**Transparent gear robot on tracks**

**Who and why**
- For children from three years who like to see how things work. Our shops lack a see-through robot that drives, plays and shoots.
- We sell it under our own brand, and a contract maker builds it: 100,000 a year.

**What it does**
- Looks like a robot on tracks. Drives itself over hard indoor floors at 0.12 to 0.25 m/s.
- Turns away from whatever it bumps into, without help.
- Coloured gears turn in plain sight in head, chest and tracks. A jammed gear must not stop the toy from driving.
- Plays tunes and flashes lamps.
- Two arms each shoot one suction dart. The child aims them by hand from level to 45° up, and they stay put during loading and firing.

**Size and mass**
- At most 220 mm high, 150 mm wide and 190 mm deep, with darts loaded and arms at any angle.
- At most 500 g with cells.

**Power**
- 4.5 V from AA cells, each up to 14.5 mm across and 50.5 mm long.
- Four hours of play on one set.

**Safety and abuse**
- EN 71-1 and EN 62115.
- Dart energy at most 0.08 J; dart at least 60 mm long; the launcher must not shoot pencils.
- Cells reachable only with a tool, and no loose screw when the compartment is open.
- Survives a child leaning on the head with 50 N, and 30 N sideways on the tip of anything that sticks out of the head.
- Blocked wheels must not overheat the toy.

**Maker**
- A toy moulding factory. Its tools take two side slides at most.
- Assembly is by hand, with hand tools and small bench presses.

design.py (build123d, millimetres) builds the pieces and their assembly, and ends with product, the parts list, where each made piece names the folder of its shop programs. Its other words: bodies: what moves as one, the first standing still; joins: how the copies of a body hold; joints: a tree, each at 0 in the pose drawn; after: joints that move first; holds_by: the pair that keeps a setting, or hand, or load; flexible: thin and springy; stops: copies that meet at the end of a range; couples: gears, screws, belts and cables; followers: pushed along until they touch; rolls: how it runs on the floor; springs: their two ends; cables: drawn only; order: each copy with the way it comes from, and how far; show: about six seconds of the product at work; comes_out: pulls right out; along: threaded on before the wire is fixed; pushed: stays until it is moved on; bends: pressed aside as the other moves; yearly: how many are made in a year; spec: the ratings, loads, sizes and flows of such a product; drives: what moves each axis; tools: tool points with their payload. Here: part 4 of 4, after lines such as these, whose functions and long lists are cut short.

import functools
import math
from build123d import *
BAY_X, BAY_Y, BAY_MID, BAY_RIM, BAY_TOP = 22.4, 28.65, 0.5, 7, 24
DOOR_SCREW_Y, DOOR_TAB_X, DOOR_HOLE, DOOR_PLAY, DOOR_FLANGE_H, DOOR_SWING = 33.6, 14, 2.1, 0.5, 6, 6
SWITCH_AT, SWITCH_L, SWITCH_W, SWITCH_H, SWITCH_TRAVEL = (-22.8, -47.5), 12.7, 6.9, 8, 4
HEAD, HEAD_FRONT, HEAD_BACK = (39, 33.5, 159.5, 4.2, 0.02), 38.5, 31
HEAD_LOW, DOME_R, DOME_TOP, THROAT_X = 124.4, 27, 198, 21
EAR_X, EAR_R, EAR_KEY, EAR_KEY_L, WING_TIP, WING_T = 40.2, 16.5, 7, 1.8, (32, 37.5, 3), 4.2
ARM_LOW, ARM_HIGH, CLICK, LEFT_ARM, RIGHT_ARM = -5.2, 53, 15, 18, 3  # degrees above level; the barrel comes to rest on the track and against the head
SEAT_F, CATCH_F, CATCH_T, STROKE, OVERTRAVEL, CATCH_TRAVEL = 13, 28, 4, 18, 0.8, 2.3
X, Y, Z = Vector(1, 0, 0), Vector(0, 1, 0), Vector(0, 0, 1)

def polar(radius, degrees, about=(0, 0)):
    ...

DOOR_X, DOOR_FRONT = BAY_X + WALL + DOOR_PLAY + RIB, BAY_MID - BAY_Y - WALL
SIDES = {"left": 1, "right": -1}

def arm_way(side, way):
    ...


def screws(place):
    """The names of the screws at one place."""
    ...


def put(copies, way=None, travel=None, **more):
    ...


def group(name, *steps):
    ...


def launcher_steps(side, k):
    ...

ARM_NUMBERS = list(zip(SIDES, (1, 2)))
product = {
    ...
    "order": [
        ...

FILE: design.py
        # column
        group("column shaft", put("Column shaft-1"), put("Take-off pinion-2", -Z, 35), put("Big crown-1", -Z, 8), put("Take-off pinion-3", Z, 24), put("Crown disc-1", Z, 6)),
        group("chest", put("Chest pin-1"), put("Chest star-1", Y, 24), put("Chest gear-1", Y, 20)),

        group("right eye", put("Eye pin-1"), put("Right eye gear-1", Y, 26), put("Eye disc-1", -Y, 4)),
        group("left eye", put("Eye pin-2"), put("Left eye gear-1", Y, 26), put("Eye disc-2", -Y, 4)),
        group("column", put("Column front-1"), put("@chest", -Y, 20), put("Big crown-2", Y, 14), put("Short pin-1", -Y, 20), put("Eye spur-1", Y, 18),
              put("@right eye", -Y, 22), put("Eye spur-2", Y, 18), put("@left eye", -Y, 26), put("Collar-2", Y, 18), put("Big crown-3", Y, 14),
              put("@column shaft", Y, 50), put("Column back-1", Y, 25), put(screws("column"), Y, 18), put(["Column LED-1", "Column LED-2"], Y, 8)),
        put("@column", Z, 25),
        # the board, with all six plugs pushed home through the open hatch
        put("Sound board-1", Z, 42), put("Hatch-1", Z, 40), put(screws("hatch"), Z, 36),
        # arms, torso and head
        *[step for side, k in ARM_NUMBERS for step in launcher_steps(side, k)],
        put("Torso front-1", -Y, 40),
        *[put(f"@{side} arm", path=[[0, 13, 0], [s * 45, 0, 0]]) for side, s in SIDES.items()],
        put("Detent leaf-1", Y, 10), put(screws("leaf"), Y, 12), put("Torso back-1", Y, 45), put(screws("torso"), Y, 50),
        put("Apron-1", path=[[0, 0, 2.6], [0, -45, 0]]),
        group("face", put("Crest-1"), put("Head front-1", -Z, 12)),
        put("@face", -Y, 60), put("@left ear", Y, 40), put("@right ear", Y, 40), put("Head back-1", Y, 65), put(screws("head"), Y, 60),
        # cells and darts
        put(["Cell-1", "Cell-2", "Cell-3"], -Z, 22),
        put("Battery door-1", turn={"at": [0, DOOR_FRONT - 0.2, BAY_RIM], "axis": list(-X), "angle": DOOR_SWING}, path=[[0, *polar(3, -DOOR_SWING)], [0, 0, -12]]), put("Door screw-1", -Z, 12),
        *[put(f"@{side} dart", arm_way(side, -Y), 50) for side in SIDES],
    ],
    "show": [
        {"move": {"switch": SWITCH_TRAVEL}, "light": True, "seconds": 0.4},
        {"move": {"turret shaft": 1800}, "seconds": 2, "steady": True},
        {"move": {"turret": 360, "turret shaft": 2160}, "seconds": 1, "steady": True},  # at a wall it swivels until it is free, and the toy leaves another way
        {"move": {"turret shaft": 3456}, "seconds": 1.4, "steady": True},
        {"move": {"right arm": 2 * CLICK, "left arm": CLICK}, "seconds": 0.8},
        {"move": {"left catch": CATCH_TRAVEL, "right catch": CATCH_TRAVEL}, "seconds": 0.3},
        {"move": {"left slider": STROKE, "right slider": STROKE}, "seconds": 0.2},
        {"move": {"left dart": 40, "right dart": 40}, "seconds": 0.3},  # they fly off at 5 m/s
    ],
    "spec": {
        "grams": 415,
        "size": [None, None, 200],
        "volts": 4.5,
        "run_hours": 4,
        "loads": [  # a child leans on the head, and pushes an ear's tip
            {"on": "Head back-1", "newtons": 50, "way": list(-Z), "at": [0, 5, DOME_TOP]},
            {"on": "Left ear-1", "newtons": 30, "way": list(-X), "at": [EAR_X + WING_T, WING_TIP[0], HEAD[2] + WING_TIP[1]]},
        ],
        "work": [{"drive": "turret shaft", "by": "motor", "out": "wheels", "travel": 150, "newtons": 10, "rated": 7}],
    },
}
